Our customers build machining cells and packing machines, and more and more of them want an arm inside the machine that picks parts while an operator works right next to it. Please design us a six-axis collaborative robot arm that they can build in as a bought unit. We plan on 2,000 a year. It carries 5 kg, with the load's centre up to 100 mm in front of the tool flange, and every axis turns at 180°/s. It has to pick from trays 800 mm out from its own axis, on the bench it's bolted to, with a 150 mm gripper pointing down, and repeat within 0.05 mm. Each axis needs at least 140° either way.

It stands upright on a round pad of 170 mm that has four M8 threads and two 8 mm dowels on a 132 mm circle. One fitter lifts it in, so keep it under 25 kg. Tools bolt on to ISO 9409-1-50-4-M6 and plug into an eight-pin, A-coded M12 socket to IEC 61076-2-101, which gives them 24 V at 1 A or more, two digital inputs and two digital outputs. The control box is a separate job: it sends 48 V DC, 260 W on average and 12 A at peaks, over a 12 mm cable. Nothing may hang outside the arm where it can snag. The shops run at 0 to 40 °C with dust and coolant mist, so IP54.

There's no fence. It must stop when it touches somebody, to ISO/TS 15066, and hold its load when the power goes. Anyone who gets pinned has to be freed, even with the mains off. People around it need to see its state from any side, and operators will teach it by leading it by hand.

---

## How long the arms are

Picking from the bench with a 150 mm gripper puts the wrist 1 axis 250 mm above the foot. With the shoulder axis at 152 mm, that is 98 mm above the shoulder. I take 425 mm for the upper arm, 395 mm for the forearm and 102 mm from the wrist 1 axis to the wrist 3 axis. The reach is then √(820² − 98²) + 102 = 916 mm. The margin over 800 mm is for fixtures: parts 300 mm above the bench can still be reached at 819 mm.

## What each axis has to hold

The load alone, 100 mm off the flange, asks up to 50 N × 1.04 m = 52 N m of the shoulder. With the arm's own weight I estimate 121 N m. At 180°/s a joint turns at 30 rpm.

| Axis | Held, N m | Continuous / peak, N m |
|---|---|---|
| Base | none upright, only acceleration | 125 / 150 |
| Shoulder | 121 (estimate) | 125 / 150 |
| Elbow | 54 (estimate) | 125 / 150 |
| Wrist 1 | 12.5 (estimate) | 14 / 28 |
| Wrist 2 | 50 N × 0.2 m = 10, load alone | 14 / 28 |
| Wrist 3 | near zero, load on its axis | 14 / 28 |

## Layout and drive: what loses

| Choice | Option | At the brief's limits | Result |
|---|---|---|---|
| Elbow | Both arms in one plane | Tubes of 90 and 80 mm that start 66 mm from the axis meet at about 115° | Misses 140° |
| | Arms side by side | Tubes pass with 133 mm between them | Chosen |
| Drive | Motor without a gear | 121 N m is sixty times an 85 mm motor's 2 N m | Too heavy |
| | Planetary gear | 3 arcmin of play is 0.8 mm at 920 mm | Misses 0.05 mm |
| | Strain wave gear | No play in the teeth, hollow centre | Chosen |
| Joint sizes | Six large joints | Drives 1.76 kg heavier in three wrist joints add 42 N m at the shoulder | 163 N m, over 125 |
| | Three large, three small | 121 N m | Chosen |

The wrist needs one more length. With 102 mm between forearm and wrist 2, the rim of the last joint's cap, which swings 72 mm from the wrist 2 axis, would hit the 80 mm forearm. A 28 mm sleeve makes the offset 130 mm and leaves 18 mm.

## One module in two sizes

Everything is coaxial. From output to cap come the output flange, gear, motor, brake, encoders and drive board. A size 25 gear sets the large housing: 110 mm across, in a 110.5 mm bore, in a 116 mm shell. The small joint has a size 14 gear in an 80 mm shell.

- **Ratio.** The flexspline is held and the toothed ring turns, so the ratio is 101. The motor runs at 30 × 101 = 3,030 rpm. The large one is wound for 3,100 rpm, the small one for 3,800.
- **Torque.** Large: 10 A × 0.17 N m/A × 101 × 0.73 = 125 N m. Small: 2.2 × 0.1 × 101 × 0.65 = 14 N m.
- **Gear.** Its average limits are 140 and 14 N m. Torque goes with about the cube of size, so a size 20 would give some 72 N m at the shoulder.
- **Output bearing.** A crossed roller bearing comes with the gear. The base joint's bearing takes the shoulder's 121 N m as tilt, and 150 at its peak, so the order states 150 N m of tilt for the large gears and, by wrist 1's peak, 28 for the small ones. A brake that closes in motion can tilt them with up to 202 and 40 N m, and the gears' maker has to confirm that they bear it.
- **Brake.** It closes without current and holds 2 × 101 = 202 N m in a large joint, 0.4 × 101 = 40 in a small one.
- **Position.** 0.05 mm at 920 mm is 11 arcseconds, so I read the output as well as the motor. A thin tube brings the output's angle back through the rotor, and one board reads both discs. A selected shim under each hub sets the air gap.
- **Heat.** A large drive board loses 5 W at 10 A. A pad, a plate and two housing lugs total 3.8 K/W, so it runs 19 K above its housing.

## Joining links without outside bolts

Each output flange sits in a socket of the link it is fixed to, clamped by radial screws and located by a dowel. In the large size the heads reach 52.2 mm from the axis, inside the next housing's skirt of 55.25 mm radius. On the upper arm, stretched silicone bands cover and seal them.

The upper arm tube is 90 mm outside and 80 mm inside. 121 N m over 26,900 mm³ is 4.5 MPa in the plain tube. Even the brake's 202 N m, trebled by the notch at a screw hole, makes 23 MPa, and 6061-T6 bears some 95 in fatigue, so strength does not decide its size. The forearm tube is bonded at both ends, with two pins at each end that keep the wrist's axis parallel to the elbow's.

## Materials and processes at 2,000 arms a year

| Pieces | Material | Process and what it asks |
|---|---|---|
| Six housings, forearm bend | Aluminium A356 | Gravity die cast on sand cores, since the hollows are wider than their mouths; seats machined, painted |
| Base | Aluminium A356 | Gravity die cast, with a slide for each bolt pocket; machined, painted |
| Arm tubes, wrist sleeve | Aluminium 6061-T6 | Turned from tube, painted |
| Flanges, carriers, bearing plates, hubs, cable tubes, coupling, tool end | Aluminium 6061-T6 | Turned, then drilled or milled where needed; no moulds or dies |
| Rotor shafts | Steel 42CrMo4 | Turned, hardened, ground for seals and bearings |
| Caps; light ring | PC-ABS; PC | Injection moulded, with draft |
| Cap rings, bands; grommet | Silicone; EPDM | Pressed in moulds |
| Base cover | Galvanised steel DX51D | Laser cut, a flat disc |
| Cover tabs; cable brackets; heat plates | DX51D; stainless 304; aluminium 1050 | Stamped: 8,000, 26,000 and 6,000 a year |
| Rating plate | Aluminium 1050 | Laser cut, rolled, painted |
| Base gasket | Foam | Die-cut |
| Boards | FR4 | Etched, placed, reflowed |

Gears, motors, brakes, bearings, encoder discs, seals and screws are bought.

## Wires through turning joints

Power, CAN, two stop lines and a separate 48 V line run from board to board through bores of 15 and 10 mm. Each bundle is braided and tied at both ends of the joint, so it twists along the axis and does not bend. The emergency stop opens the motor supply, the brake coils' normal feed and the gate drivers' supply. Controllers and the tool stay live on the separate line.

## Assembly and service

1. Build each module on the bench, with its encoder gaps shimmed.
2. Screw it into the link at its output, bring module and housing together, and fix them from the cap end.
3. Plug in the drive boards; close the tool end, then the caps.
4. Clamp and earth the supply cable on the base cover, plug it in and close the foot.

Four screws open a cap and give access to that joint's drive board. The bonded forearm is replaced as a unit.

## Check against the brief

- **5 kg, 100 mm out:** to be checked by weighing the arm. On estimated weights the shoulder has only 125 − 121.3 = 3.7 N m in hand, and wrist 1 has 1.5; the gears' bearings are ordered for the tilt. At full stretch 29 N m is left for acceleration.
- **180°/s:** met on motor speed in the small joints, 3,800 rpm against 3,030; not shown in the large ones, where a loss of 48 × 70 / 3,100 = 1.1 V uses up the 2 % in hand. Their winding has to be worked out at 10 A; both sizes are to be tested under load. The gears are rated 87 and 10 N m at 2,000 rpm, so constant fast work at full stretch shortens their life, at the shoulder to (87 / 121)³ × 2,000 / 3,030 = a quarter. The hours that leaves have to be worked out.
- **800 mm:** met, 916 mm.
- **±140°:** met by the joints themselves, ±160° at the elbow and ±175° elsewhere. With the upper arm 60° up, as drawn, the elbow folds down only to 90 + 65 = 155°, where the wrist meets the base. Missed at the shoulder on a flat bench: about 100° from upright, the elbow housing meets the bench. A question to the buyer: may the pad stand 235 mm above the bench (425 × cos 40° + 58 − 152 = 232), which leaves 910 mm of reach? Only the controller limits travel; there are no hard stops, so a joint freed by hand can overtwist its wires. Stops have to be added, and the wires' safe twist worked out.
- **0.05 mm:** to be tested.
- **Pad and bolts:** met, 149 mm foot on the 132 mm circle.
- **25 kg:** met, 22.3 kg.
- **Tool face and socket:** met, 24 V at 1.6 A with the inputs and outputs asked for.
- **260 W average, 12 A peak:** the average is to be tested on real cycles; the peak is missed if nothing limits it. Raising the load at full stretch and speed takes 121 × 3.14 / 0.73 = 520 W in the shoulder and 54 × 3.14 / 0.73 = 232 W in the elbow, before motor losses, and 12 A give 576 W. The controller has to limit the axes' total power; may such lifts be slower? The buyer has to say.
- **No outside wires:** met beyond the supply cable at the foot.
- **IP54, 0 to 40 °C:** to be tested. Seams have lip seals; caps, foot and light ring have squeezed seals. How hot the housings get at 40 °C has to be worked out, for the boards and for guiding hands.
- **Stopping on contact:** missed at full speed, to be tested below it. I sense it from motor current, without torque sensors, so gear friction hides light touches. With a plain forearm bend the arms would pass 53 mm apart, only 40 beside the elbow housing's port, and could trap a hand. An 80 mm neck on the bend makes that 133 and 120 mm, and ISO 13854 asks 120 for an arm. Its 113 cm³ of aluminium weigh 0.30 kg and ask 0.30 × 9.81 × 0.425 = 1.3 N m more of the shoulder. The wrist can still close on the upper arm and, with the elbow folded, on the base and the base joint's housing. At full stretch the load moves at 3.14 × 1.04 = 3.3 m/s with ½ × 5 × 3.3² = 27 J, where ISO/TS 15066 allows a chest 1.6 J, so the controller gets safety-rated limits on speed and force. The tests start at 0.25 m/s, which with the load and half of the 20 kg that moves is ½ × 15 × 0.25² = 0.5 J. Measured contact and clamping forces then set the limits, and they are lifted only while a scanner finds nobody near.
- **Holding without power:** met, 202 N m against 121 and 40 against 12.5.
- **Freeing a person:** missed, because it is too slow. Someone holds the link, removes the cap and presses a button on the board; without mains, a 48 V battery, which has to be kept at the machine, goes on the arm's plug. The button must come out through each cap, sealed and guarded, and the battery must be wired in at the control box. The button's place and its plug on the board have to be worked out: the middle of the bus wires rises to 2.8 mm under a large cap's roof and 3.8 under a small one's, so their bundles of 5 and 4.4 mm leave only 2.8 − 2.5 = 0.3 and 3.8 − 2.2 = 1.6 mm free, and a sealed button like those at the tool end reaches 13 mm behind its seat.
- **State from any side:** to be tested. A light ring runs all round the tool end, but the arm itself can hide it from someone behind the base. With the tool level, the ring is hidden from someone who looks along its axis. So the cap rings are clear and lit from the drive boards, and every joint shows the state. The base joint's ring starts 80 + 138 = 218 mm up, above the shoulder housing's top at 152 + 58 = 210, and faces all round. The upper arm can cover it from one side, where the other rings have to show; that and their brightness have to be tested.
- **Teaching by hand:** to be tested. Two buttons at the tool end serve it, but the hand has to overcome the gears' friction. The controller has to offset it; if too much force is left, the joints need torque sensors.
- **2,000 a year:** the processes suit it, but the large motor is wound to order.

The model below doesn't have the brake buttons yet. They and their battery, the measured limits on speed and force and the test of the lit cap rings hold up its release, and so does the buyer's answer on the pad's height.

The collars need an early test. Their grip is estimated at 162 N m in the large size and 35 in the small one, at the loosest fit. That covers the small joints' peak of 28 N m, but over the large ones' 150 it has only 8 % in hand. It doesn't cover the brakes' 202 and 40, where the dowel has to help. The dowel's hole has 0.05 mm of play, which is 0.05 / 43 × 920 = 1 mm at the tool, so the collars need more or stronger screws before release.

design.py (build123d, millimetres) builds the pieces and their assembly, and ends with product, the parts list, where each made piece names the folder of its shop programs. Its other words: bodies: what moves as one, the first standing still; joins: how the copies of a body hold; joints: a tree, each at 0 in the pose drawn; couples: gears, screws, belts and cables; order: each copy with the way it comes from, and how far; show: about six seconds of the product at work; stands: false if it is held, hung or bolted down; mounted: what a wall, door or bench holds; yearly: how many are made in a year; spec: the ratings, loads, sizes and flows of such a product; drives: what moves each axis; tools: tool points with their payload; harnesses: wires and cables with their ends, holds and runs, cut to length; tolerances: datums, sizes and fits that matter, by piece. Part 1 of 3:

FILE: design.py
"""Six-axis collaborative arm, 5 kg: two sizes of joint module in cast T housings."""

import math
from functools import cache
from types import SimpleNamespace

from build123d import *


# ---------------------------------------------------------------- links and pose
SHOULDER_HEIGHT, UPPER_ARM, FOREARM = 152, 425, 395
WRIST_SLEEVE = 28  # brings the wrist offset to 130
ELBOW_NECK = 80  # keeps 120 free between the forearm and the elbow housing's port
UPPER_ARM_RISE, FOREARM_RISE, TOOL_ROLL = 60, -30, 20

# ---------------------------------------------------------------- shop sizes
PITCH = {2: 0.4, 2.5: 0.45, 3: 0.5, 4: 0.7, 6: 1}
CLEAR = {2: 2.4, 2.5: 2.9, 3: 3.4, 4: 4.5, 6: 6.6, 8: 9}
HEAD = {2: 3.8, 2.5: 4.5, 3: 5.5, 4: 7, 6: 10}
KEY = {2: 1.5, 2.5: 2, 3: 2.5, 4: 3, 6: 5}
SUNK_HEAD, SUNK_BELOW = {4: 8.96}, 0.3
DOME, DOME_HEIGHT = {3: 5.7, 4: 7.6}, {3: 1.65, 4: 2.2}  # heads to ISO 7380
LEAD_IN, EDGE = 0.5, 0.3
SLIP, BOND, PRESS, DRIVE_PRESS, SEAL_PRESS = 0.04, 0.06, 0.02, 0.04, 0.2  # on the diameter
WARM_PRESS = 0.06  # of an aluminium hub on a steel shaft that runs warm
DOWEL, DOWEL_LENGTH, DOWEL_TIGHT, DOWEL_SLIP, DOWEL_DEPTH = 3, 8, 2.98, 3.05, 4.5
CLINCH_HOLE, WASHER = 5.4, 0.8  # for M4
DRAFT = math.tan(math.radians(1.5))

# ---------------------------------------------------------------- sizes common to all joints
SEAM = 0.6  # running gap between a housing and the link that it turns
PORT_EASE = 0.2  # the port's radius is this much under the barrel's, so that the blend runs out
TICK_WIDTH, TICK_LENGTH = 1, 4
SEAL_SECTION, GROOVE_FROM, GROOVE_WIDTH, LAND_LENGTH = 1.45, 1.2, 2.2, 4.2  # lip seal under the seam
SEAT_FROM, SEAT_CORNER = 4.4, 3  # flat seats of the radial screws
PORT_WALL, PORT_LIP, CROTCH_RIB, SPOT_DEPTH, SPOT_PLAY = 4, 5, 36, 1, 0.8
RING_HEIGHT, RING_SQUEEZE = 3.5, 0.4  # squeeze of each face
CAP_ROUND, CAP_SCREWS, CAP_START = 2, 4, 45
CAP_SEAT, CAP_SCREW, CAP_THREAD, LUG_LENGTH, BRACKET_THREAD = 5.5, 12, 7.5, 12, 4.7
GEAR_RATIO = 101  # 200 and 202 teeth, flexspline held
GEAR_PILOT_LENGTH, CARRIER_PILOT_LENGTH, PLATE_PILOT_LENGTH = 1.2, 4, 1.5
LIP, WAVE_HEIGHT, WAVE_BITE = 1.5, 1.5, 0.2
RAMP, TUBE_LEDGE, BRAKE_TEETH = 1, 1, 12
SLOTS, POLES, AIR_GAP = 18, 16, 0.6
BOARD, STUD = 1.6, 6
CODE_DISC, CODE_GAP = 1.5, 1.3  # an encoder disc's thickness and its distance from the board, 0.4 from its sensor
HUB_WALL, HUB_WEB, HUB_PLAY, HUB_STEP, PULLER_GROOVE, PULLER_GRIP = 3, 1, 0.5, 0.2, 1.2, 1  # encoder hubs
# Each hub's stop is gauged to its sensor's face, and a shim of 0.1 to 1.9, in steps of 0.1, sets the air gap to 0.4 +-0.05.
MOTOR_SHIM, OUTPUT_SHIM, SHIM_PLAY = 0.5, 1, 0.1  # the shims at nominal sizes
TUBE_BEARING_SECTION, TUBE_BEARING_WIDTH = 3, 4  # 6701 and 6703
MOTOR_LEADS_AT, BRAKE_LEADS_AT, ENCODER_LEADS_AT = 90, 155, 270  # degrees from the port
BRACKET_SHEET, BRACKET_BEND, BRACKET_FOOT, BRACKET_HEIGHT = 1, 1, 11, 9
BRACKET_NECK, BRACKET_HEAD, BRACKET_HEAD_HEIGHT, BRACKET_HEEL = 4, 7, 2, 4
BRACKET_HOLES, TIE_HEIGHT = [(7.5, -2.7), (7.5, 2.7)], 5
MOUNT_HOLE, MOUNT_STEM, MOUNT_LENGTH, MOUNT_WIDTH, MOUNT_HEIGHT = 5, 4, 9, 6, 4  # push-in mounts for cable ties
MOUNT_FINS, MOUNT_FIN, MOUNT_GRIP, TIE_SLOT = 4, 0.4, 0.5, (5, 1.6)
# A large drive board loses 5 W at 10 A. Pad (0.7 K/W), plate (2.7) and lugs (0.4) hold it 19 K over its housing.
HEAT_SHEET, HEAT_WIDTH, HEAT_FROM, HEAT_TO, HEAT_TOE, HEAT_CORNER = 2, 31, 13, 52.5, (22.5, 27), 3
HEAT_HOLES, HEAT_LUG, HEAT_SCREW, HEAT_WINDOW, HEAT_WINDOW_AT = [(11, 48.5), (-11, 48.5)], 9, 8, (10, 17), (6, 35)
HEAT_PAD, HEAT_PAD_AT, HEAT_PAD_FREE, HEAT_GAP = (36, 12), (3.5, 20), 2, 1.5


class Size:
    """One size of joint. z runs along its axis from the seam to the cap, +x is its side port."""

    def __init__(s, **sizes):
        vars(s).update(sizes)
        s.r, s.end = s.d / 2, s.front + s.back
        s.top, s.half_pitch = s.end + s.cap, 180 / s.screws
        s.land, s.groove = s.skirt - 0.4, s.skirt - 2 * SEAL_SECTION
        s.gear_end = s.gear_z + s.gear_length
        s.floor = s.gear_end + s.carrier_flange
        s.shelf = s.floor + s.shelf_thickness
        s.stack_z = s.floor + 1 + s.winding
        s.winding_end = s.stack_z + s.stack + s.winding
        s.plate_z = s.winding_end + 1 + PLATE_PILOT_LENGTH
        s.brake_z = s.plate_z + s.plate
        s.front_bearing_z = s.floor - s.bearing_width
        s.rear_bearing_z = s.brake_z - LIP - WAVE_HEIGHT - s.bearing_width
        s.inner_seal_z, s.outer_seal_z = s.front_bearing_z - 0.5 - s.seal_width, s.gear_z - s.seal_width
        s.cam_end, s.hub_z, s.brake_top = s.gear_z + s.spline_width + 2, s.brake_z + 2, s.brake_z + s.brake_length
        s.hub_end, s.reader_z = s.brake_top - 1, s.brake_z + s.standoff
        s.motor_disc_z, s.output_disc_z = s.reader_z - CODE_GAP - CODE_DISC, s.reader_z + BOARD + CODE_GAP
        s.tube_bearing, s.tube_bearing_z = s.tube_end + 2 * TUBE_BEARING_SECTION, s.output_disc_z - OUTPUT_SHIM - TUBE_BEARING_WIDTH
        s.tube_bearing_split, s.tube_tip, s.shaft_end = s.tube_end + 1.8, s.tube_end - HUB_STEP, s.tube_bearing_z - 2 * HUB_PLAY
        s.board_z = s.reader_z + BOARD + s.board_gap
        s.board_top = s.board_z + BOARD
        s.stub, s.pilot, s.plate_circle = s.journal - 1, s.sleeve + 0.5, (s.sleeve + s.stator) / 2
        s.side_port = Plane(origin=(s.port, 0, s.front), x_dir=(0, 0, 1), z_dir=(1, 0, 0)).location


LARGE = Size(
    name="Large", d=116, front=72, back=66, port=66, blend=7, cap=18, cap_bevel=(5, 3.5), cap_circle=104, cap_m=3, lug=9,
    wall=3, cap_wall=2.5, skirt=110.5, shelf_thickness=7, spigot=101, spigot_length=15.5, socket=93, seat_z=1, mouth=78, dowel_circle=86.5, dowel_at=7.5,
    m=4, screws=12, ring_start=0, port_screw_z=8.5, port_seat=50, port_screw=10, output_screw=25, module_screw=25, rim=3,
    gear=25, gear_z=14, gear_d=110, gear_length=34, gear_circle=102, spline=85, spline_width=10, output_circle=77, teeth=63.5,
    race=92, race_width=18.7, roller=4, brim=3.3, gear_pilot=94, gear_m=3, gear_screw=20,
    carrier_flange=5, sleeve=94, hub=45, plate=5.5, plate_m=2.5, plate_screw=12, lead_circle=76, lead_hole=6,
    stator=85, stack=20, winding=5.5, stator_bore=63, stator_rim=2.2, rotor_bore=32,
    journal=25, neck=22, shoulder=28, shaft_bore=20, bearing=37, bearing_width=7, bearing_split=28.8, seal_width=4, tube=18, tube_end=17, tube_bore=15,
    wave_sheet=0.45, wave_free=2.5,
    brake=69, brake_length=18, brake_stroke=0.3, brake_circle=62, brake_m=3, brake_screw=25, code_disc=65, code_bore=44, code_seat=54, code_poles=64,
    standoff=25, board_gap=8, standoff_circle=78, reader=86, board=94, board_flat=44, tie_r=7, bundle=5, rim_way=51)
SMALL = Size(
    name="Small", d=80, front=53, back=45, port=49, blend=4.5, cap=17, cap_bevel=(3.5, 2.5), cap_circle=70, cap_m=2.5, lug=7.4,
    wall=3.5, cap_wall=2, skirt=72.5, shelf_thickness=6, spigot=72, spigot_length=12.5, socket=64, seat_z=-3, mouth=50, dowel_circle=57, dowel_at=22.5,
    m=3, screws=8, ring_start=22.5, port_screw_z=7.5, port_seat=34.2, port_screw=8, output_screw=16, module_screw=20, rim=5.5,
    gear=14, gear_z=6, gear_d=70, gear_length=23.5, gear_circle=64, spline=50, spline_width=6, output_circle=44, teeth=35.6,
    race=54, race_width=13.6, roller=2.5, brim=2.4, gear_pilot=57, gear_m=2.5, gear_screw=16,
    carrier_flange=4, sleeve=58, hub=31, plate=5, plate_m=2, plate_screw=10, lead_circle=43.6, lead_hole=4,
    stator=50, stack=14, winding=4, stator_bore=35, stator_rim=1.6, rotor_bore=26,
    journal=17, neck=15, shoulder=19.5, shaft_bore=13.4, bearing=26, bearing_width=5, bearing_split=19.9, seal_width=3, tube=12.7, tube_end=12, tube_bore=10,
    wave_sheet=0.35, wave_free=2.3,
    brake=38, brake_length=14, brake_stroke=0.1, brake_circle=33, brake_m=2, brake_screw=20, code_disc=34.5, code_bore=20, code_seat=28, code_poles=32,
    standoff=20, board_gap=7, standoff_circle=45, reader=53, board=62, board_flat=28, tie_r=4.5, bundle=4.4, rim_way=32.7)

# ---------------------------------------------------------------- base
FOOT, FOOT_RIM, CONE_TOP, BASE_HEIGHT = 149, 20, 68, SHOULDER_HEIGHT - LARGE.front
RIM_BLEND, NECK_BLEND = 10, 30
FOOT_EDGE = 0.5  # chamfer round the sole
BOLT_CIRCLE, POCKET_RADIUS, POCKET_FLANK, POCKET_LEAN = 132, 8.5, 50, 1  # seats for M8 washers to ISO 7089
FOOT_DOWEL, FOOT_DOWEL_DEPTH = 8, 9
BASE_BORE, BASE_BORE_DEPTH, BASE_CORE, REBATE, REBATE_DEPTH = 106, 34, 104, 118, 4.5
COVER_SHEET, COVER_BEND, COVER_PLAY, COVER_TOP, GASKET_FREE = 2, 2, 0.6, 2.5, 3
COVER_TAB, COVER_TAB_FOOT, COVER_TAB_FACE, COVER_TAB_TOP = 14, 22, 52.4, 34
COVER_SCREW_Z, COVER_SPOT = 27, 11.6
CABLE, CABLE_AT, CABLE_Z, NOTCH, GROMMET_GRIP = 12, 135, 11.7, 15, 0.6
EARTH_AT, EARTH_Z, EARTH_SEAT, EARTH_SPOT, EARTH_DEPTH = 157, 9, 73, 10, 8
CLIP_R, CLIP_ARM, CLIP_BORE, CLIP_WIDTH, CLIP_BAND, CLIP_LINER = 40, 14, 11, 9, 0.5, 1.2
JACKET_END, INNER_EARTH, SADDLE_ARM = 22, 28, 10

# ---------------------------------------------------------------- arms
UPPER_TUBE, BAND_LENGTH, BAND_END = 90, 17, 103
UPPER_BORE, COLLAR_RAMP, BAND_GRIP = 80, 3, 1
PLATE_FROM, PLATE_LENGTH, PLATE_ARC, PLATE_AT, PLATE_FOIL = 88, 66, 100, 20, 0.5
BEND_REACH, BEND_FULLNESS = 72, 2.5
BEND_WALLS, BEND_SPIGOT, BEND_BORE = (4, 4, 4, 4, 4, 5, 8), 30, 63
FORE_BORE, FORE_SEAT, FORE_GAP = 71, 72.2, 0.3
COUPLING_NECK, COUPLING_WEB, COUPLING_HOLE, COUPLING_CUP = 13, 5, 14, 34
SLANT, SLANT_M, SLANT_SCREW, SLANT_APART, SLANT_GRIP, SLANT_BOSS, SLANT_START = 40, 6, 25, 46, 10, 13, 3  # the coupling's screws
FORE_LENGTH = FOREARM - BEND_REACH - SMALL.port
SLEEVE_SPIGOT, SLEEVE_BORE = 10, 70.5

# ---------------------------------------------------------------- tool end
TOOL_LENGTH, LIGHT_FROM, LIGHT_TO, LIGHT_BORE = 47, 14, 18, 76
# Flange to ISO 9409-1-50-4-M6
ISO_PILOT, ISO_PILOT_LENGTH, ISO_RECESS, ISO_RECESS_DEPTH, ISO_CIRCLE, ISO_PIN, ISO_DEPTH = 63, 6.5, 31.5, 7, 50, 6, 7
TOOL_CIRCLE, TOOL_SCREW_SEAT, SIDE_Z, SIDE_SEAT = 67, 37, 28, 38.5
BUTTON_THREAD, BUTTON_HEAD, SOCKET_THREAD, SOCKET_HEAD = (12, 0.75), 14, (14, 1), 16
SOCKET_RIM, SOCKET_CAP, SOCKET_CAP_HEIGHT, SOCKET_CAP_DISH, SOCKET_CAP_THREAD = 2.5, 15, 4, 9, 7
TOOL_ROOM, TOOL_ROOM_END, TOOL_FLOOR, TOOL_MOUTH, WINDOW = 59, 35.5, 9, 38, 10
WINDOWS, TOOL_THREAD, TOOL_PILOT, TOOL_DOWEL_AT, TOOL_DOWEL_HOLE = 8, 7, 1.5, 76, 3.02
LIGHT_PLAY, LIGHT_CORD, LIGHT_GLAND, LIGHT_GLAND_DEPTH = 0.1, 1, 78.4, 0.8  # O-ring at each end of the light ring
SIDE_DEPTH = 13  # of buttons and socket behind their seats
TOOL_BOARD, TOOL_BOARD_HOLE, TOOL_BOARD_CIRCLE, TOOL_SPACER = 57, 14, 48, 3
TOOL_PAD, TOOL_PAD_FREE, TOOL_PAD_CIRCLE, TOOL_PADS_AT = (6, 12), 3.5, 51, (45, 167)  # gap pads from the board to the body's floor


# ---------------------------------------------------------------- helpers
FLIP, HERE = Rot(180, 0, 0), Location()
DOWN, UP = (Align.CENTER, Align.CENTER, Align.MAX), (Align.CENTER, Align.CENTER, Align.MIN)


def at_z(z):
    return Pos(0, 0, z)


def frame(origin, x, z):
    return Plane(origin=origin, x_dir=x, z_dir=z).location


def circle_of(d, count, start, z, face=HERE):
    """Places on a bolt circle, looking along +z, or along -z with FLIP."""
    return [Rot(0, 0, start + 360 * k / count) * Pos(d / 2, 0, z) * face for k in range(count)]


def star_of(r, count, start, z):
    """Places round a cylinder, looking outward."""
    return circle_of(2 * r, count, start, z, Rot(0, 90, 0))


def chamfered(profile):
    """The (radius, z) corners of a profile of (diameter, z) or (diameter, z, chamfer)."""
    corners, out = [Vector(p[0] / 2, p[1]) for p in profile], []
    for k, (corner, given) in enumerate(zip(corners, profile)):
        beside = (corners[k - 1], corners[(k + 1) % len(corners)])
        out += [corner + (b - corner).normalized() * given[2] for b in beside] if len(given) > 2 else [corner]
    return [(round(p.X, 4), round(p.Y, 4)) for p in out]


def section(profile):
    with BuildSketch(Plane.XZ) as half:
        with BuildLine():
            Polyline(*chamfered(profile), close=True)
        make_face()
    return half.sketch


def annulus(inside, outside, low, high, *chamfer):
    return [(inside, low, *chamfer), (outside, low, *chamfer), (outside, high, *chamfer), (inside, high, *chamfer)]


def turned(profile):
    with BuildPart() as piece:
        revolve(section(profile), Axis.Z)
    return piece.part


def drill(places, d, depth):
    with Locations(*places):
        Cylinder(d / 2, depth, align=DOWN, mode=Mode.SUBTRACT)


def tap(places, m, depth):
    """A blind thread, with its core hole two pitches deeper."""
    drill(places, m, depth)
    drill(places, m - PITCH[m], depth + 2 * PITCH[m])


def countersink(places, m, depth):
    """For ISO 10642 heads whose faces lie at the places."""
    with Locations(*[p * at_z(2 * SUNK_BELOW) for p in places]):
        CounterSinkHole(CLEAR[m] / 2, SUNK_HEAD[m] / 2 + 2 * SUNK_BELOW, depth, 90)


def ticks(places):
    """V-shaped marks, which meet across a seam in the middle of the joint's range."""
    with Locations(*places):
        Box(TICK_LENGTH, TICK_WIDTH / math.sqrt(2), TICK_WIDTH / math.sqrt(2), rotation=(45, 0, 0), mode=Mode.SUBTRACT)


# ---------------------------------------------------------------- where a joint's screws and pins stand
def port_screws(s):
    return star_of(s.port_seat, s.screws, s.half_pitch, s.port_screw_z)


def port_threads(s):
    return star_of(s.socket / 2, s.screws, s.half_pitch, s.port_screw_z)


def port_dowel(s):
    return circle_of(s.dowel_circle, 1, 90 + s.dowel_at, s.seat_z)[0]


def module_screws(s, z, face=HERE):
    return circle_of(s.gear_circle, s.screws, s.ring_start, z, face)


def module_dowel(s):
    return circle_of(s.gear_circle, 1, 180 + s.ring_start - s.half_pitch, s.floor)[0]


def gear_screws(s, z):
    return circle_of(s.gear_circle, 4, 45, z, FLIP)


def gear_screw_seat(s):
    return s.floor - 0.5 - s.gear_screw


def output_screws(s, z):
    return circle_of(s.output_circle, s.screws, 0, z, FLIP)


def plate_screws(s, z):
    return circle_of(s.plate_circle, 6, 15, z)


def brake_screws(s, z):
    return circle_of(s.brake_circle, 3, 0, z)


def standoffs(s, z):
    return circle_of(s.standoff_circle, 3, 60, z)


def motor_leads(s, z):
    return circle_of(s.lead_circle, 1, MOTOR_LEADS_AT, z)


HEAT_SEAT = LARGE.board_z - HEAT_GAP - HEAT_SHEET


def heat_screws(z):
    return [Pos(x, y, z) for x, y in HEAT_HOLES]


def slant_screws(z):
    """In a small housing's port, leaning so that a straight driver reaches them through the cap's opening. z counts along them from the socket's floor."""
    return [Pos(0, side * SLANT_APART / 2, SMALL.seat_z) * Rot(0, 180 - SLANT, 0) * at_z(z) for side in (1, -1)]


def mount_in(bore, z):
    """The place of a tie mount on the wall of a bore, looking inward."""
    return star_of(math.sqrt(bore ** 2 - MOUNT_WIDTH ** 2) / 2, 1, 0, z)[0] * FLIP


def cap_screws(s, z):
    return circle_of(s.cap_circle, CAP_SCREWS, CAP_START, z)


def flange_bracket(s):
    return circle_of(2 * s.tie_r, 1, 90, s.seat_z, FLIP)[0]


def board_bracket(s, z):
    return circle_of(2 * s.tie_r, 1, 180, z)[0]


def bracket_screws(bracket, z=0):
    return [bracket * Pos(x, y, z) for x, y in BRACKET_HOLES]


# ---------------------------------------------------------------- the spigot by which every link takes a joint's output
def spigot_profile(s):
    """From the root of the seal land over the tip to the socket's floor."""
    return [(s.land, 0), (s.land, LAND_LENGTH - EDGE), (max(s.spigot, s.land - 2 * EDGE), LAND_LENGTH), *[(s.spigot, LAND_LENGTH)] * (s.land - s.spigot > 2 * EDGE),
            (s.spigot, s.spigot_length, EDGE), (s.socket, s.spigot_length, LEAD_IN), (s.socket, s.seat_z)]


def screw_seats(s):
    with BuildSketch(Plane.XY.offset(SEAT_FROM)) as seats:
        with PolarLocations(s.port_seat + SEAT_CORNER, s.screws, s.half_pitch):
            SlotCenterToCenter(DOME[s.m], 2 * SEAT_CORNER, rotation=90)
    return seats.sketch


def machine_spigot(s, place, dowel_depth=PORT_LIP + 1):
    """Socket, seal groove, radial screw holes with their flat seats, and dowel hole"""
    drill([place * at_z(s.spigot_length)], s.socket, s.spigot_length - s.seat_z)
    add(place * turned(annulus(s.groove, s.skirt, GROOVE_FROM, GROOVE_FROM + GROOVE_WIDTH)), mode=Mode.SUBTRACT)
    extrude(place * screw_seats(s), s.spigot_length, mode=Mode.SUBTRACT)
    drill([place * p for p in port_screws(s)], CLEAR[s.m], s.port_seat - s.socket / 2 + 1)
    drill([place * port_dowel(s)], DOWEL_TIGHT, dowel_depth)


def spigot(s):
    return turned([*spigot_profile(s), (s.mouth, s.seat_z), (s.mouth, s.seat_z - 2), (s.land, s.seat_z - 2)])


# ---------------------------------------------------------------- housings, caps and rings
@cache
def housing_outside(s, stock=0):
    with BuildPart() as tee:
        with BuildSketch(Plane(origin=(0, 0, SEAM - stock), x_dir=(-1, 0, 0), z_dir=(0, 0, 1))):
            Circle(s.r)
        extrude(amount=s.end - SEAM + 2 * stock)
        with BuildSketch(Plane(s.side_port * at_z(-s.port))):
            Circle(s.r - PORT_EASE)
        extrude(amount=s.port + stock)
        fillet([e for e in tee.edges() if e.geom_type not in (GeomType.LINE, GeomType.CIRCLE)], s.blend)
    return tee.part


def heat_lugs(stock=0):
    """On the barrel's wall, to each side of a module screw"""
    with BuildPart() as lugs:
        with BuildSketch(Plane.XY.offset(HEAT_SEAT - LUG_LENGTH)):
            with Locations(*[(x, y + HEAT_LUG / 2) for x, y in HEAT_HOLES]):
                SlotCenterToCenter(HEAT_LUG, HEAT_LUG, rotation=90)
        extrude(amount=LUG_LENGTH + stock)
    return lugs.part


def slant_bosses():
    """Behind the port's lip, from the slanting screws out to the wall"""
    with BuildPart() as bosses:
        for screw, side in zip(slant_screws(SLANT_GRIP + SPOT_DEPTH), (1, -1)):
            with Locations(SMALL.side_port * screw * Pos(0, side * SLANT_BOSS / 2, 0)):
                Box(SLANT_BOSS, 2 * SLANT_BOSS, 2 * SLANT_GRIP, align=DOWN)
        fillet(bosses.edges(), SPOT_DEPTH)
    return bosses.part


@cache
def housing_room(s):
    """What the sand core leaves: the barrel behind the shelf, and the port"""
    with BuildPart() as room:
        with BuildSketch(Plane(s.side_port * at_z(-s.port))):
            Circle(s.r - PORT_WALL)
        extrude(amount=s.port + s.seat_z - PORT_LIP)
        Box(2 * s.d, CROTCH_RIB, s.shelf + SPOT_DEPTH, align=UP, mode=Mode.SUBTRACT)
        with BuildSketch(Plane(s.side_port * at_z(-s.port))):
            Circle(s.mouth / 2)
        extrude(amount=s.port + s.spigot_length)
        Cylinder(s.r, s.shelf + SPOT_DEPTH, align=UP, rotation=(0, 0, 180), mode=Mode.SUBTRACT)
        with Locations(at_z(s.shelf + SPOT_DEPTH)):
            Cylinder(s.r - s.wall, s.end + RING_HEIGHT - s.shelf, align=UP, rotation=(0, 0, 180))
        with BuildSketch(Plane.XY.offset(s.end - LUG_LENGTH)):
            with PolarLocations((s.cap_circle + s.lug) / 2, CAP_SCREWS, CAP_START):
                SlotCenterToCenter(s.lug, s.lug)
        extrude(amount=2 * LUG_LENGTH, mode=Mode.SUBTRACT)
        add(heat_lugs() if s is LARGE else slant_bosses(), mode=Mode.SUBTRACT)
    return room.part


def housing_bore(s):
    """From the skirt's lead-in to the back of the shelf that the module is screwed to"""
    return [(s.skirt + 2 * LEAD_IN, SEAM), (s.skirt, SEAM + 2 * LEAD_IN), (s.skirt, s.floor), (s.pilot, s.floor, EDGE), (s.pilot, s.shelf + SPOT_DEPTH)]


def housing(s):
    with BuildPart() as shell:
        add(housing_outside(s))
        add(s.side_port * spigot(s))
        add(housing_room(s), mode=Mode.SUBTRACT)
        revolve(section([(0, SEAM), *housing_bore(s), (0, s.shelf + SPOT_DEPTH)]), Axis.Z, mode=Mode.SUBTRACT)
        machine_spigot(s, s.side_port)
        drill(module_screws(s, s.shelf), CLEAR[s.m], s.shelf_thickness)
        drill(module_screws(s, s.shelf + SPOT_DEPTH), HEAD[s.m] + SPOT_PLAY, SPOT_DEPTH)
        drill([module_dowel(s) * FLIP], DOWEL_SLIP, s.shelf_thickness + SPOT_DEPTH)
        tap(cap_screws(s, s.end), s.cap_m, CAP_THREAD)
        if s is LARGE:
            tap(heat_screws(HEAT_SEAT), 3, CAP_THREAD)
        else:
            heads = [s.side_port * p for p in slant_screws(SLANT_GRIP)]
            drill([p * at_z(SLANT_M) for p in heads], HEAD[SLANT_M] + SPOT_PLAY, SLANT_M)
            drill(heads, CLEAR[SLANT_M], SLANT_GRIP + SLANT_START)
        ticks(housing_ticks(s))
    return shell.part


def housing_ticks(s):
    return star_of(s.r, 1, 90, SEAM + TICK_LENGTH / 2) + [s.side_port * p for p in star_of(s.r - PORT_EASE, 1, 90, -TICK_LENGTH / 2)]


def cap_room(s):
    """The hollow under a cap, round its four screw wells"""
    rim, (across, down), inside = s.end + RING_HEIGHT, s.cap_bevel, s.d - 2 * s.cap_wall
    lean = 2 * DRAFT * (s.top - down - rim)
    with BuildPart() as room:
        revolve(section([(0, rim), (inside, rim), (inside - lean, s.top - down - s.cap_wall / 2), (s.d - 2 * across - s.cap_wall / 2, s.top - s.cap_wall), (0, s.top - s.cap_wall)]), Axis.Z)
        fillet(room.edges().filter_by(GeomType.CIRCLE).sort_by(Axis.Z)[1:], CAP_ROUND / 2)
        with Locations(*cap_screws(s, rim)):
            Cone(HEAD[s.cap_m] / 2 + 1.6, HEAD[s.cap_m] / 2 + 1.6 + DRAFT * s.cap, s.cap, align=UP, mode=Mode.SUBTRACT)
    return room.part


def cap_wells(s):
    well = HEAD[s.cap_m] + 0.4
    hole = turned([(0, 0), (CLEAR[s.cap_m] - 0.1, 0), (CLEAR[s.cap_m] + 0.1, CAP_SEAT), (well, CAP_SEAT), (well + 0.5, s.cap), (0, s.cap)])
    return [p * hole for p in cap_screws(s, s.end)]


def cap(s):
    rim, (across, down) = s.end + RING_HEIGHT, s.cap_bevel
    with BuildPart() as lid:
        revolve(section([(0, rim), (s.d, rim), (s.d - 2 * DRAFT * (s.top - down - rim), s.top - down), (s.d - 2 * across, s.top), (0, s.top)]), Axis.Z)
        fillet(lid.edges().filter_by(GeomType.CIRCLE).sort_by(Axis.Z)[1:], CAP_ROUND)
        add(cap_room(s), mode=Mode.SUBTRACT)
        with Locations(*cap_screws(s, s.end)):  # posts that limit the ring's squeeze
            Cone(CLEAR[s.cap_m] / 2 + 1.1, CLEAR[s.cap_m] / 2 + 1.2, RING_HEIGHT, align=UP)
        add(cap_wells(s), mode=Mode.SUBTRACT)
    return lid.part


def cap_ring(s):
    """The clear gasket between housing and cap, lit from the drive board, at its free height."""
    low, high = s.end - RING_SQUEEZE, s.end + RING_HEIGHT + RING_SQUEEZE
    with BuildPart() as ring:
        revolve(section(annulus(s.d - 2 * s.wall, s.d, low, high, RING_SQUEEZE)), Axis.Z)
        with Locations(*cap_screws(s, low)):  # ears that seal round the cap's posts
            Cylinder(HEAD[s.cap_m] / 2 + 1.8, high - low, align=UP)
        drill(cap_screws(s, high), CLEAR[s.cap_m] + 2, high - low)
    return ring.part


# ---------------------------------------------------------------- made pieces of a joint module
def flange_profile(s, longer=0):
    face, rim, seal = s.seat_z - longer, s.gear_z + s.rim, s.neck + 2 * s.seal_width
    hollow = [(s.mouth + 1, s.seat_z), (s.mouth + 1, face, EDGE)] if longer else []
    return [(s.tube_bore, s.seat_z, LEAD_IN), *hollow, (s.socket - SLIP, face, LEAD_IN), (s.socket - SLIP, rim, EDGE), (s.spline, rim, LEAD_IN), (s.spline, s.gear_z),
            (seal, s.gear_z, EDGE), (seal, s.outer_seal_z), (s.neck + 2, s.outer_seal_z), (s.neck + 2, s.outer_seal_z - 1),
            (s.tube_end, s.outer_seal_z - 1, LEAD_IN), (s.tube_end, s.seat_z + TUBE_LEDGE), (s.tube_bore, s.seat_z + TUBE_LEDGE)]


def port_thread_depth(s):
    return math.ceil(s.port_screw - s.port_seat + s.socket / 2 + 1.5)


def output_flange(s, longer=0):
    with BuildPart() as flange:
        revolve(section(flange_profile(s, longer)), Axis.Z)
        drill(output_screws(s, s.seat_z), CLEAR[s.m], s.gear_z - s.seat_z)
        drill(output_screws(s, s.seat_z), HEAD[s.m] + 0.5, s.m + 0.5)
        tap([at_z(-longer) * p for p in port_threads(s)], s.m, port_thread_depth(s))
        tap(bracket_screws(flange_bracket(s)), 2, BRACKET_THREAD)
        drill([at_z(-longer) * port_dowel(s) * FLIP], DOWEL_SLIP, DOWEL_DEPTH)
    return flange.part


def tube_profile(s):
    """Pressed into the output flange down to its ledge; the encoder end runs in a ball bearing, which passes over the hub's seat."""
    pressed, journal, tip = s.tube_end + DRIVE_PRESS, s.tube_end + PRESS / 2, s.tube_tip + DRIVE_PRESS
    first, last, shim_z = s.seat_z + TUBE_LEDGE, s.board_z - HUB_PLAY, s.output_disc_z - OUTPUT_SHIM
    return [(s.tube_bore, first, EDGE), (pressed, first, EDGE), (pressed, s.outer_seal_z), (s.tube, s.outer_seal_z), (s.tube, s.tube_bearing_z),
            (journal, s.tube_bearing_z), (journal, shim_z), (tip, shim_z + EDGE), (tip, last, EDGE), (s.tube_bore, last, EDGE)]


def motor_hub_profile(s):
    """Pressed on the shaft's tail down to its shim on the brake's hub. It carries the motor's encoder disc and the cable tube's bearing."""
    boss, pilot, seat = s.neck + 2 * HUB_WALL, s.code_bore - BOND, s.tube_bearing + PRESS
    low, web, top = s.hub_end + MOTOR_SHIM, s.motor_disc_z - HUB_WEB, s.tube_bearing_z + TUBE_BEARING_WIDTH
    return [(s.neck, low, EDGE), (boss, low, EDGE), (boss, web), (s.code_seat, web), (s.code_seat, s.motor_disc_z), (pilot, s.motor_disc_z),
            (pilot, top, EDGE), (seat, top, EDGE), (seat, s.shaft_end), (s.neck, s.shaft_end)]


def puller_groove(s):
    """In the output hub's boss: its outside, its root, and its two flanks."""
    boss, low = s.tube_end + 2 * HUB_WALL, s.output_disc_z + CODE_DISC + HUB_WEB + EDGE
    return boss, boss - 2 * PULLER_GRIP, low, low + PULLER_GROOVE


def output_hub_profile(s):
    """Pressed on the tube down to its shim on the bearing's inner ring. It carries the output's encoder disc face down."""
    boss, pilot = s.tube_end + 2 * HUB_WALL, s.code_bore - BOND
    web, top = s.output_disc_z + CODE_DISC, s.board_z - HUB_PLAY
    return [(s.tube_tip, s.output_disc_z, EDGE), (pilot, s.output_disc_z, EDGE), (pilot, web), (s.code_seat, web),
            (s.code_seat, web + HUB_WEB), (boss, web + HUB_WEB), (boss, top, EDGE), (s.tube_tip, top, EDGE)]


def output_hub(s):
    boss, root, low, high = puller_groove(s)
    with BuildPart() as hub:
        revolve(section(output_hub_profile(s)), Axis.Z)
        revolve(section(annulus(root, boss, low, high)), Axis.Z, mode=Mode.SUBTRACT)
    return hub.part


def carrier_profile(s):
    nose, seal, pilot_z = s.inner_seal_z - LIP, s.journal + 2 * s.seal_width, s.gear_end - GEAR_PILOT_LENGTH
    pilot_end, ledge = s.floor + CARRIER_PILOT_LENGTH, s.stator - s.stator_rim
    return [(s.journal + 2, nose), (s.hub, nose, LEAD_IN), (s.hub, pilot_z), (s.gear_pilot - PRESS, pilot_z, EDGE), (s.gear_pilot - PRESS, s.gear_end),
            (s.gear_d, s.gear_end, EDGE), (s.gear_d, s.floor, LEAD_IN), (s.pilot - SLIP, s.floor), (s.pilot - SLIP, pilot_end), (s.sleeve, pilot_end + 1), (s.sleeve, s.plate_z, EDGE),
            (s.stator + BOND, s.plate_z, EDGE), (s.stator + BOND, s.stack_z), (ledge, s.stack_z), (ledge, s.floor),
            (s.bearing + BOND / 2, s.floor, EDGE), (s.bearing + BOND / 2, s.front_bearing_z), (seal, s.front_bearing_z, EDGE), (seal, s.inner_seal_z), (s.journal + 2, s.inner_seal_z)]


def plate_thread_depth(s):
    return s.plate_screw - s.plate + 0.8


def motor_carrier(s):
    with BuildPart() as carrier:
        revolve(section(carrier_profile(s)), Axis.Z)
        drill(module_screws(s, s.floor), CLEAR[s.m], s.carrier_flange)
        drill(gear_screws(s, s.gear_end), s.gear_m, s.carrier_flange)
        drill([module_dowel(s)], DOWEL_TIGHT, s.carrier_flange)
        tap(plate_screws(s, s.plate_z), s.plate_m, plate_thread_depth(s))
    return carrier.part


def plate_profile(s):
    under, lip, opening = s.plate_z - PLATE_PILOT_LENGTH, s.brake_z - LIP, s.bearing_split + 1
    return [(s.bearing + PRESS, s.rear_bearing_z, EDGE), (s.hub, s.rear_bearing_z, EDGE), (s.hub, under), (s.stator + SLIP, under, EDGE), (s.stator + SLIP, s.plate_z),
            (s.sleeve, s.plate_z, EDGE), (s.sleeve, s.brake_z, EDGE), (opening, s.brake_z, EDGE), (opening, lip), (s.bearing + PRESS, lip)]


def bearing_plate(s):
    through = s.plate + PLATE_PILOT_LENGTH
    with BuildPart() as plate:
        revolve(section(plate_profile(s)), Axis.Z)
        drill(plate_screws(s, s.brake_z), s.plate_m + 0.2, s.plate)
        drill(brake_screws(s, s.brake_z), s.brake_m, s.brake_z - s.rear_bearing_z)
        drill(standoffs(s, s.brake_z), 3, through)
        drill(motor_leads(s, s.brake_z), s.lead_hole, through)
    return plate.part


def shaft_seats(s):
    """Ground for the output seal, for the wave generator and brake hub, for the bearings, for the motor seal and the bearings' way, and for the encoder hub."""
    return s.neck - SLIP, s.stub + DRIVE_PRESS, s.journal + PRESS / 2, s.journal - SLIP, s.neck + WARM_PRESS


def shaft_profile(s):
    """It steps down toward both ends, so that nothing is pressed over a seal's track. Cones lead each part onto its seat, and stop the wave generator and the brake's hub."""
    nose, (neck, stub, journal, track, tail) = s.outer_seal_z - 0.5, shaft_seats(s)
    rotor_z, rotor_end, rear_end = s.stack_z - 1, s.stack_z + s.stack + 1, s.rear_bearing_z + s.bearing_width
    return [(s.shaft_bore, nose, EDGE), (neck - LEAD_IN, nose), (neck, nose + RAMP), (neck, s.gear_z), (stub, s.gear_z + 2 * RAMP), (stub, s.cam_end - RAMP), (track, s.cam_end),
            (track, s.front_bearing_z - RAMP), (journal, s.front_bearing_z), (journal, s.floor), (s.shoulder, s.floor), (s.shoulder, rotor_z - 2),
            (s.rotor_bore + 2, rotor_z - 2, EDGE), (s.rotor_bore + 2, rotor_z), (s.rotor_bore - SLIP, rotor_z), (s.rotor_bore - SLIP, rotor_end, LEAD_IN), (s.shoulder, rotor_end),
            (s.shoulder, s.rear_bearing_z), (journal, s.rear_bearing_z), (journal, rear_end), (track, rear_end + RAMP), (track, s.hub_z), (stub, s.hub_z + RAMP),
            (stub, s.hub_end - 2 * RAMP), (tail, s.hub_end), (tail, s.shaft_end, EDGE), (s.shaft_bore, s.shaft_end, EDGE)]


def board_outline(d, hole, flat=None):
    """A round board with a cable hole, and flats where the wires and the housing's lugs pass its edge."""
    with BuildSketch() as outline:
        Circle(d / 2)
        Circle(hole / 2, mode=Mode.SUBTRACT)
        for angle in (0, MOTOR_LEADS_AT, BRAKE_LEADS_AT, ENCODER_LEADS_AT, *range(CAP_START, 360, 360 // CAP_SCREWS)) if flat else ():
            with PolarLocations(flat + d / 2, 1, angle):
                Rectangle(d, d, mode=Mode.SUBTRACT)
    return outline.sketch


def drive_board(s):
    with BuildPart() as board:
        extrude(board_outline(s.board, s.tube_bore + 1, s.board_flat), BOARD)
        drill(standoffs(s, BOARD), 3.2, BOARD)
        drill(bracket_screws(board_bracket(s, BOARD)), 2.2, BOARD)
    return board.part


def reading_board(s):
    with BuildPart() as board:
        extrude(board_outline(s.reader, s.code_bore + 2 * HUB_PLAY), BOARD)
        drill(standoffs(s, BOARD), 3.2, BOARD)
    return board.part


def make_cable_bracket():
    """The wires are tied to its neck, at each end of a joint's tube"""
    outer = BRACKET_BEND + BRACKET_SHEET
    with BuildPart() as bracket:
        with BuildSketch(Plane.XZ) as angle:
            Polygon((0, 0), (BRACKET_FOOT, 0), (BRACKET_FOOT, BRACKET_SHEET), (BRACKET_SHEET, BRACKET_SHEET), (BRACKET_SHEET, BRACKET_HEIGHT), (0, BRACKET_HEIGHT), align=None)
            fillet(angle.vertices().sort_by_distance((BRACKET_SHEET, BRACKET_SHEET))[0], BRACKET_BEND)
            fillet(angle.vertices().sort_by_distance((0, 0))[0], outer)
        extrude(amount=BRACKET_NECK / 2, both=True)
        with Locations(((BRACKET_HEEL + BRACKET_FOOT) / 2, 0, 0)):
            Box(BRACKET_FOOT - BRACKET_HEEL, BRACKET_FOOT, BRACKET_SHEET, align=UP)
        with Locations((BRACKET_SHEET / 2, 0, BRACKET_HEIGHT)):
            Box(BRACKET_SHEET, BRACKET_HEAD, BRACKET_HEAD_HEIGHT, align=DOWN)
        drill(bracket_screws(HERE, BRACKET_SHEET), CLEAR[2], BRACKET_SHEET)
    return bracket.part


def heat_plate_outline():
    side, (toe, instep) = HEAT_WIDTH / 2, HEAT_TOE
    return [(-side, HEAT_FROM), (toe, HEAT_FROM), (toe, instep), (side, instep), (side, HEAT_TO), (-side, HEAT_TO)]


def make_heat_plate():
    """Leads the heat from under a large board's bridge and shunts to the housing. The motor plug's pins stand in its window"""
    with BuildPart() as plate:
        with BuildSketch() as blank:
            Polygon(*heat_plate_outline(), align=None)
            fillet(blank.vertices(), HEAT_CORNER)
            with Locations(HEAT_WINDOW_AT):
                RectangleRounded(*HEAT_WINDOW, HEAT_SHEET, mode=Mode.SUBTRACT)
        extrude(amount=HEAT_SHEET)
        drill(heat_screws(HEAT_SHEET), CLEAR[3], HEAT_SHEET)
    return plate.part


def make_large_housing():
    return housing(LARGE)


def make_small_housing():
    return housing(SMALL)


def make_large_cap():
    return cap(LARGE)


def make_small_cap():
    return cap(SMALL)


def make_large_cap_ring():
    return cap_ring(LARGE)


def make_small_cap_ring():
    return cap_ring(SMALL)


def make_large_output_flange():
    return output_flange(LARGE)


def make_small_output_flange():
    return output_flange(SMALL)


def make_long_output_flange():
    return output_flange(SMALL, WRIST_SLEEVE)


def make_large_cable_tube():
    return turned(tube_profile(LARGE))


def make_small_cable_tube():
    return turned(tube_profile(SMALL))


def make_large_motor_carrier():
    return motor_carrier(LARGE)


def make_small_motor_carrier():
    return motor_carrier(SMALL)


def make_large_bearing_plate():
    return bearing_plate(LARGE)


def make_small_bearing_plate():
    return bearing_plate(SMALL)


def make_large_rotor_shaft():
    return turned(shaft_profile(LARGE))


def make_small_rotor_shaft():
    return turned(shaft_profile(SMALL))


def make_large_motor_encoder_hub():
    return turned(motor_hub_profile(LARGE))


def make_small_motor_encoder_hub():
    return turned(motor_hub_profile(SMALL))


def make_large_output_encoder_hub():
    return output_hub(LARGE)


def make_small_output_encoder_hub():
    return output_hub(SMALL)


def make_large_drive_board():
    return drive_board(LARGE)


def make_small_drive_board():
    return drive_board(SMALL)


def make_large_reading_board():
    return reading_board(LARGE)


def make_small_reading_board():
    return reading_board(SMALL)


# ---------------------------------------------------------------- base
CABLE_WAY = Rot(0, 0, CABLE_AT)
FOOT_BOLTS = circle_of(BOLT_CIRCLE, 4, 0, 0, FLIP)
FOOT_DOWELS = circle_of(BOLT_CIRCLE, 2, 45, 0, FLIP)
COVER_SCREWS = star_of(BOLT_CIRCLE / 2 - POCKET_RADIUS - SUNK_BELOW, 4, 0, COVER_SCREW_Z)
BASE_TICK = star_of(LARGE.r, 1, 0, BASE_HEIGHT - TICK_LENGTH / 2)
EARTH_SCREW = star_of(EARTH_SEAT, 1, EARTH_AT, EARTH_Z)[0]
CLIP = CABLE_WAY * Pos(CLIP_R, 0, REBATE_DEPTH) * Rot(0, 0, 90)
SADDLE = CABLE_WAY * at_z(COVER_TOP)
CLIP_STUD, EARTH_STUD, SCREEN_STUD, SADDLE_STUD = COVER_STUDS = [CLIP * Pos(CLIP_ARM, 0, COVER_TOP - REBATE_DEPTH), *[SADDLE * Pos(0, y, 0) for y in (-INNER_EARTH, INNER_EARTH, SADDLE_ARM)]]
STUD_WASHERS = [CLIP * Pos(CLIP_ARM, 0, 2 * CLIP_BAND), EARTH_STUD, SCREEN_STUD, SADDLE_STUD * at_z(MOUNT_HEIGHT / 2)]
COVER_TABS = circle_of(2 * COVER_TAB_FACE, 4, 0, COVER_TOP)
TAB_HOLE = star_of(0, 1, 0, COVER_SCREW_Z - COVER_TOP)[0]


def pocket_outline(z, lean):
    flank = math.radians(POCKET_FLANK)
    apex, reach = BOLT_CIRCLE / 2 + lean - POCKET_RADIUS / math.sin(flank), FOOT / 3
    with BuildSketch(Plane.XY.offset(z)) as vee:
        Polygon((apex, 0), (apex + reach, -reach * math.tan(flank)), (apex + reach, reach * math.tan(flank)), align=None)
        fillet(vee.vertices().sort_by(Axis.X)[0], POCKET_RADIUS)
    return vee.sketch


def bolt_pocket():
    with BuildPart() as pocket:
        loft([pocket_outline(FOOT_RIM, 0), pocket_outline((CONE_TOP + BASE_HEIGHT) / 2, POCKET_LEAN)])
    return pocket.part


def notch_outline(r):
    with BuildSketch(Plane.YZ.offset(r)) as arch:
        with Locations((0, CABLE_Z)):
            Circle(NOTCH / 2)
            Rectangle(NOTCH, CABLE_Z, align=(Align.CENTER, Align.MAX))
    return arch.sketch


@cache
def base_outside(stock=0):
    neck = [(LARGE.d + DRAFT * (BASE_HEIGHT - CONE_TOP), CONE_TOP), (LARGE.d - DRAFT * stock, BASE_HEIGHT + stock), (0, BASE_HEIGHT + stock)]
    with BuildPart() as foot:
        revolve(section([(0, -stock), (FOOT + 2 * DRAFT * stock, -stock), (FOOT - 2 * DRAFT * FOOT_RIM, FOOT_RIM - 0.5), *neck]), Axis.Z)
        for z, radius in ((FOOT_RIM, RIM_BLEND), (CONE_TOP, NECK_BLEND)):
            fillet(foot.edges().filter_by(GeomType.CIRCLE).filter_by_position(Axis.Z, z - 1, z + 1), radius)
        with PolarLocations(0, 4):
            add(bolt_pocket(), mode=Mode.SUBTRACT)
    return foot.part


def base_room(stock=0):
    """The cored hollow up to the lip under the spigot"""
    lip = BASE_HEIGHT + LARGE.seat_z - PORT_LIP
    return [(0, -stock), (BASE_CORE + 2 * DRAFT * stock, -stock), (BASE_CORE - 2 * DRAFT * lip, lip, 3), (LARGE.mouth - 2 * stock, lip), (LARGE.mouth - 2.5 * stock, lip + PORT_LIP + stock), (0, lip + PORT_LIP + stock)]


BASE_SEAT = [(REBATE + 2 * LEAD_IN, 0), (REBATE, LEAD_IN), (REBATE, REBATE_DEPTH), (BASE_BORE, REBATE_DEPTH, LEAD_IN), (BASE_BORE, BASE_BORE_DEPTH), (BASE_CORE - 4, BASE_BORE_DEPTH + 3)]


def make_base():
    with BuildPart() as base:
        add(base_outside())
        chamfer(base.faces().sort_by(Axis.Z)[0].edges(), FOOT_EDGE)
        add(at_z(BASE_HEIGHT) * spigot(LARGE))
        revolve(section(base_room()), Axis.Z, mode=Mode.SUBTRACT)
        revolve(section([(0, 0), *BASE_SEAT, (0, BASE_SEAT[-1][1])]), Axis.Z, mode=Mode.SUBTRACT)
        machine_spigot(LARGE, at_z(BASE_HEIGHT))
        extrude(CABLE_WAY * notch_outline(BASE_CORE / 2 - 2), FOOT / 4, mode=Mode.SUBTRACT)
        drill(FOOT_BOLTS, CLEAR[8], FOOT_RIM)
        drill(FOOT_DOWELS, FOOT_DOWEL, FOOT_DOWEL_DEPTH)
        drill([p * at_z(SUNK_BELOW + POCKET_RADIUS) for p in COVER_SCREWS], COVER_SPOT, POCKET_RADIUS)
        countersink(COVER_SCREWS, 4, POCKET_RADIUS)
        drill([EARTH_SCREW * at_z(2)], EARTH_SPOT, 2)
        tap([EARTH_SCREW], 4, EARTH_DEPTH)
        ticks(BASE_TICK)
    return base.part


def make_base_cover():
    """A closed disc that shuts the foot from below. Its clinched studs carry the cable clip, earth, screen and a tie saddle"""
    with BuildPart() as cover:
        with Locations(at_z(COVER_TOP)):
            Cylinder((REBATE - COVER_PLAY) / 2, COVER_SHEET, align=DOWN)
        drill(COVER_STUDS, 4, COVER_SHEET)
    return cover.part


def make_cover_tab():
    """Spot-welded on the cover; it takes a screw from a bolt pocket"""
    top, sheet = COVER_TAB_TOP - COVER_TOP, COVER_SHEET
    with BuildPart() as tab:
        with BuildSketch(Plane.XZ) as angle:
            Polygon((-COVER_TAB_FOOT, 0), (0, 0), (0, top), (-sheet, top), (-sheet, sheet), (-COVER_TAB_FOOT, sheet), align=None)
            fillet(angle.vertices().sort_by_distance((-sheet, sheet))[0], COVER_BEND)
            fillet(angle.vertices().sort_by_distance((0, 0))[0], COVER_BEND + sheet)
        extrude(amount=COVER_TAB / 2, both=True)
        drill([TAB_HOLE], CLINCH_HOLE, sheet)
    return tab.part


def make_base_gasket():
    """Closed-cell EPDM foam at its free height; the cover squeezes it by a third on the rebate's floor and on the grommet"""
    return turned(annulus(BASE_BORE + 2 * LEAD_IN, REBATE - COVER_PLAY, 0, GASKET_FREE))

def make_cable_grommet():
    with BuildPart() as grommet:
        extrude(notch_outline(BASE_CORE / 2), (FOOT - BASE_CORE) / 2 - 0.5)
        drill([at_z(REBATE_DEPTH)], REBATE, REBATE_DEPTH)  # carries the gasket's seat across the notch
        drill(star_of(FOOT / 2, 1, 0, CABLE_Z), CABLE - GROMMET_GRIP, FOOT / 2)
    return grommet.part


# ---------------------------------------------------------------- upper arm, from the shoulder housing's port
UPPER_LENGTH = UPPER_ARM - 2 * LARGE.port
UPPER_ENDS = [HERE, at_z(UPPER_LENGTH) * FLIP]
UPPER_MOUNT_HOLES = [end * star_of(LARGE.socket / 2, 1, 0, LARGE.port_screw_z)[0] for end in UPPER_ENDS]


def upper_tube_profile():
    s = LARGE
    end = [(UPPER_BORE, s.seat_z, EDGE), (s.socket - SLIP, s.seat_z, LEAD_IN), (s.socket - SLIP, s.spigot_length - COLLAR_RAMP + 1), (UPPER_TUBE, s.spigot_length + 1)]
    return end + [(d, UPPER_LENGTH - z, *rest) for d, z, *rest in reversed(end)]


def make_upper_arm_tube():
    with BuildPart() as tube:
        revolve(section(upper_tube_profile()), Axis.Z)
        for end in UPPER_ENDS:
            drill([end * p for p in port_threads(LARGE)], LARGE.m, port_thread_depth(LARGE))
            drill([end * port_dowel(LARGE) * FLIP], DOWEL_SLIP, DOWEL_DEPTH)
        drill(UPPER_MOUNT_HOLES, MOUNT_HOLE, port_thread_depth(LARGE))
    return tube.part


def band_inside():
    s = LARGE
    heads = 2 * (s.port_seat + DOME_HEIGHT[s.m]) + BAND_GRIP
    fitted = [(UPPER_TUBE, BAND_LENGTH), (UPPER_TUBE, s.spigot_length), (s.spigot, s.spigot_length), (s.spigot, s.port_screw_z + 5),
              (heads, s.port_screw_z + 2), (heads, s.port_screw_z - 2), (s.land, LAND_LENGTH), (s.land, 0)]
    return [(d - BAND_GRIP, z) for d, z in fitted]


def make_band():
    """Stretched over the screw ring at each end of the upper arm, which it seals."""
    with BuildPart() as band:
        revolve(section([(LARGE.d - 2 * PORT_EASE, 0), (LARGE.d - 2, LAND_LENGTH), (BAND_END, BAND_LENGTH), *band_inside()]), Axis.Z)
        fillet(band.edges().filter_by(GeomType.CIRCLE).group_by(Axis.Z)[-1].sort_by(SortBy.RADIUS)[-1], 1.5)
    return band.part


def make_rating_plate():
    with BuildPart() as plate:
        revolve(section(annulus(UPPER_TUBE, UPPER_TUBE + 2 * PLATE_FOIL, 0, PLATE_LENGTH)), Axis.Z, PLATE_ARC)
    return plate.part


# ---------------------------------------------------------------- forearm, from the elbow's seam; +x runs to the wrist
BEND_END = frame((BEND_REACH, 0, -LARGE.port - ELBOW_NECK), (0, 0, 1), (1, 0, 0))
BEND_TICK = star_of(LARGE.r, 1, 270, -TICK_LENGTH / 2)
BEND_PINS = star_of(SMALL.r, 2, 90, BEND_SPIGOT / 2)  # from the tube's elbow end
COUPLING_PINS = star_of(SMALL.r, 2, 90, COUPLING_NECK + BEND_SPIGOT / 2)  # from its wrist end
FORE_PINS = BEND_PINS + [at_z(FORE_LENGTH) * FLIP * p for p in COUPLING_PINS]
BEND_MOUNT_HOLE = BEND_END * star_of(SMALL.r, 1, 0, BEND_SPIGOT / 2)[0]
FORE_THROUGH, SLANT_THREAD = SMALL.r - BEND_BORE / 2 + 2, SLANT_SCREW - SLANT_GRIP - SLANT_START + 1.5 * PITCH[SLANT_M]
SLEEVE_TICK = star_of(SMALL.r, 1, 90, SEAM - WRIST_SLEEVE + TICK_LENGTH / 2)


@cache
def bend_loft(walls=(0,) * len(BEND_WALLS)):
    """Ellipses that span from the throat, a quarter ellipse, to the fuller back of the bend, under a straight neck."""
    with BuildPart() as bend:
        for k, wall in enumerate(walls):
            turn = math.pi / 2 * k / (len(walls) - 1)
            cos, sin = math.cos(turn), math.sin(turn)
            full = (cos ** BEND_FULLNESS + sin ** BEND_FULLNESS) ** (-1 / BEND_FULLNESS)
            back = Vector(BEND_REACH - (BEND_REACH + LARGE.r) * cos * full, 0, -(LARGE.port + SMALL.r) * sin * full)
            throat = Vector(BEND_REACH - (BEND_REACH - LARGE.r) * cos, 0, -(LARGE.port - SMALL.r) * sin)
            across = throat - back
            with BuildSketch(Plane(origin=(back + throat) / 2 - Vector(0, 0, ELBOW_NECK), x_dir=across, z_dir=across.cross(Vector(0, 1, 0)))):
                Ellipse(across.length / 2 - wall, min(SMALL.r + (LARGE.r - SMALL.r) * cos ** 2, across.length / 2) - wall)
        loft()
        extrude(bend.faces().sort_by(Axis.Z)[-1], amount=ELBOW_NECK, dir=(0, 0, 1))
    return bend.part


@cache
def bend_room():
    """What the sand core leaves"""
    with BuildPart() as room:
        add(bend_loft(BEND_WALLS))
        split(bisect_by=Plane.XY.offset(LARGE.seat_z - PORT_LIP), keep=Keep.BOTTOM)
        with Locations(at_z(LARGE.spigot_length)):
            Cylinder(LARGE.mouth / 2, LARGE.spigot_length + 2 * PORT_LIP, align=DOWN)
        with Locations(BEND_END * at_z(-PORT_LIP)):
            Cylinder(BEND_BORE / 2, BEND_SPIGOT + 2 * PORT_LIP, align=UP)
    return room.part


def make_forearm_bend():
    with BuildPart() as bend:
        add(bend_loft())
        add(spigot(LARGE))
        add(BEND_END * turned([(0, 0), (SMALL.spigot, 0), (SMALL.spigot, BEND_SPIGOT, LEAD_IN), (0, BEND_SPIGOT)]))
        add(bend_room(), mode=Mode.SUBTRACT)
        machine_spigot(LARGE, HERE)
        drill([BEND_END * p for p in BEND_PINS], DOWEL_SLIP, FORE_THROUGH)
        drill([BEND_MOUNT_HOLE], MOUNT_HOLE, FORE_THROUGH)
        ticks(BEND_TICK)
    return bend.part


def forearm_tube_profile():
    """At the wrist end it covers the housing's spigot and seal like a skirt. Both ends stand clear, so that the pins alone place it."""
    s, first, skirt, end = SMALL, BEND_SPIGOT + 1, FORE_LENGTH - COUPLING_NECK, FORE_LENGTH - FORE_GAP
    last = skirt - first
    return [(FORE_SEAT, FORE_GAP, LEAD_IN), (s.d, FORE_GAP, EDGE), (s.d, end, EDGE), (s.skirt + 2 * LEAD_IN, end), (s.skirt, end - 2 * LEAD_IN),
            (s.skirt, skirt + LEAD_IN), (FORE_SEAT, skirt), (FORE_SEAT, last), (FORE_BORE, last - 1), (FORE_BORE, first + 1), (FORE_SEAT, first)]


def make_forearm_tube():
    """Bonded on a plain seat at each end. Two flush pins there set the wrist's axis parallel to the elbow's, and hold the wrist without the bond."""
    with BuildPart() as tube:
        revolve(section(forearm_tube_profile()), Axis.Z)
        drill(FORE_PINS, DOWEL_TIGHT, FORE_THROUGH)
    return tube.part


def coupling_profile():
    s, tip, web = SMALL, COUPLING_NECK + BEND_SPIGOT, SMALL.seat_z + COUPLING_WEB
    return [(COUPLING_HOLE, s.seat_z, 1), (s.socket - SLIP, s.seat_z, LEAD_IN), (s.socket - SLIP, COUPLING_NECK), (s.spigot, COUPLING_NECK, EDGE), (s.spigot, tip, LEAD_IN),
            (BEND_BORE, tip, LEAD_IN), (BEND_BORE, COUPLING_NECK + COUPLING_WEB), (COUPLING_CUP, COUPLING_NECK), (COUPLING_CUP, web), (COUPLING_HOLE, web, 1)]
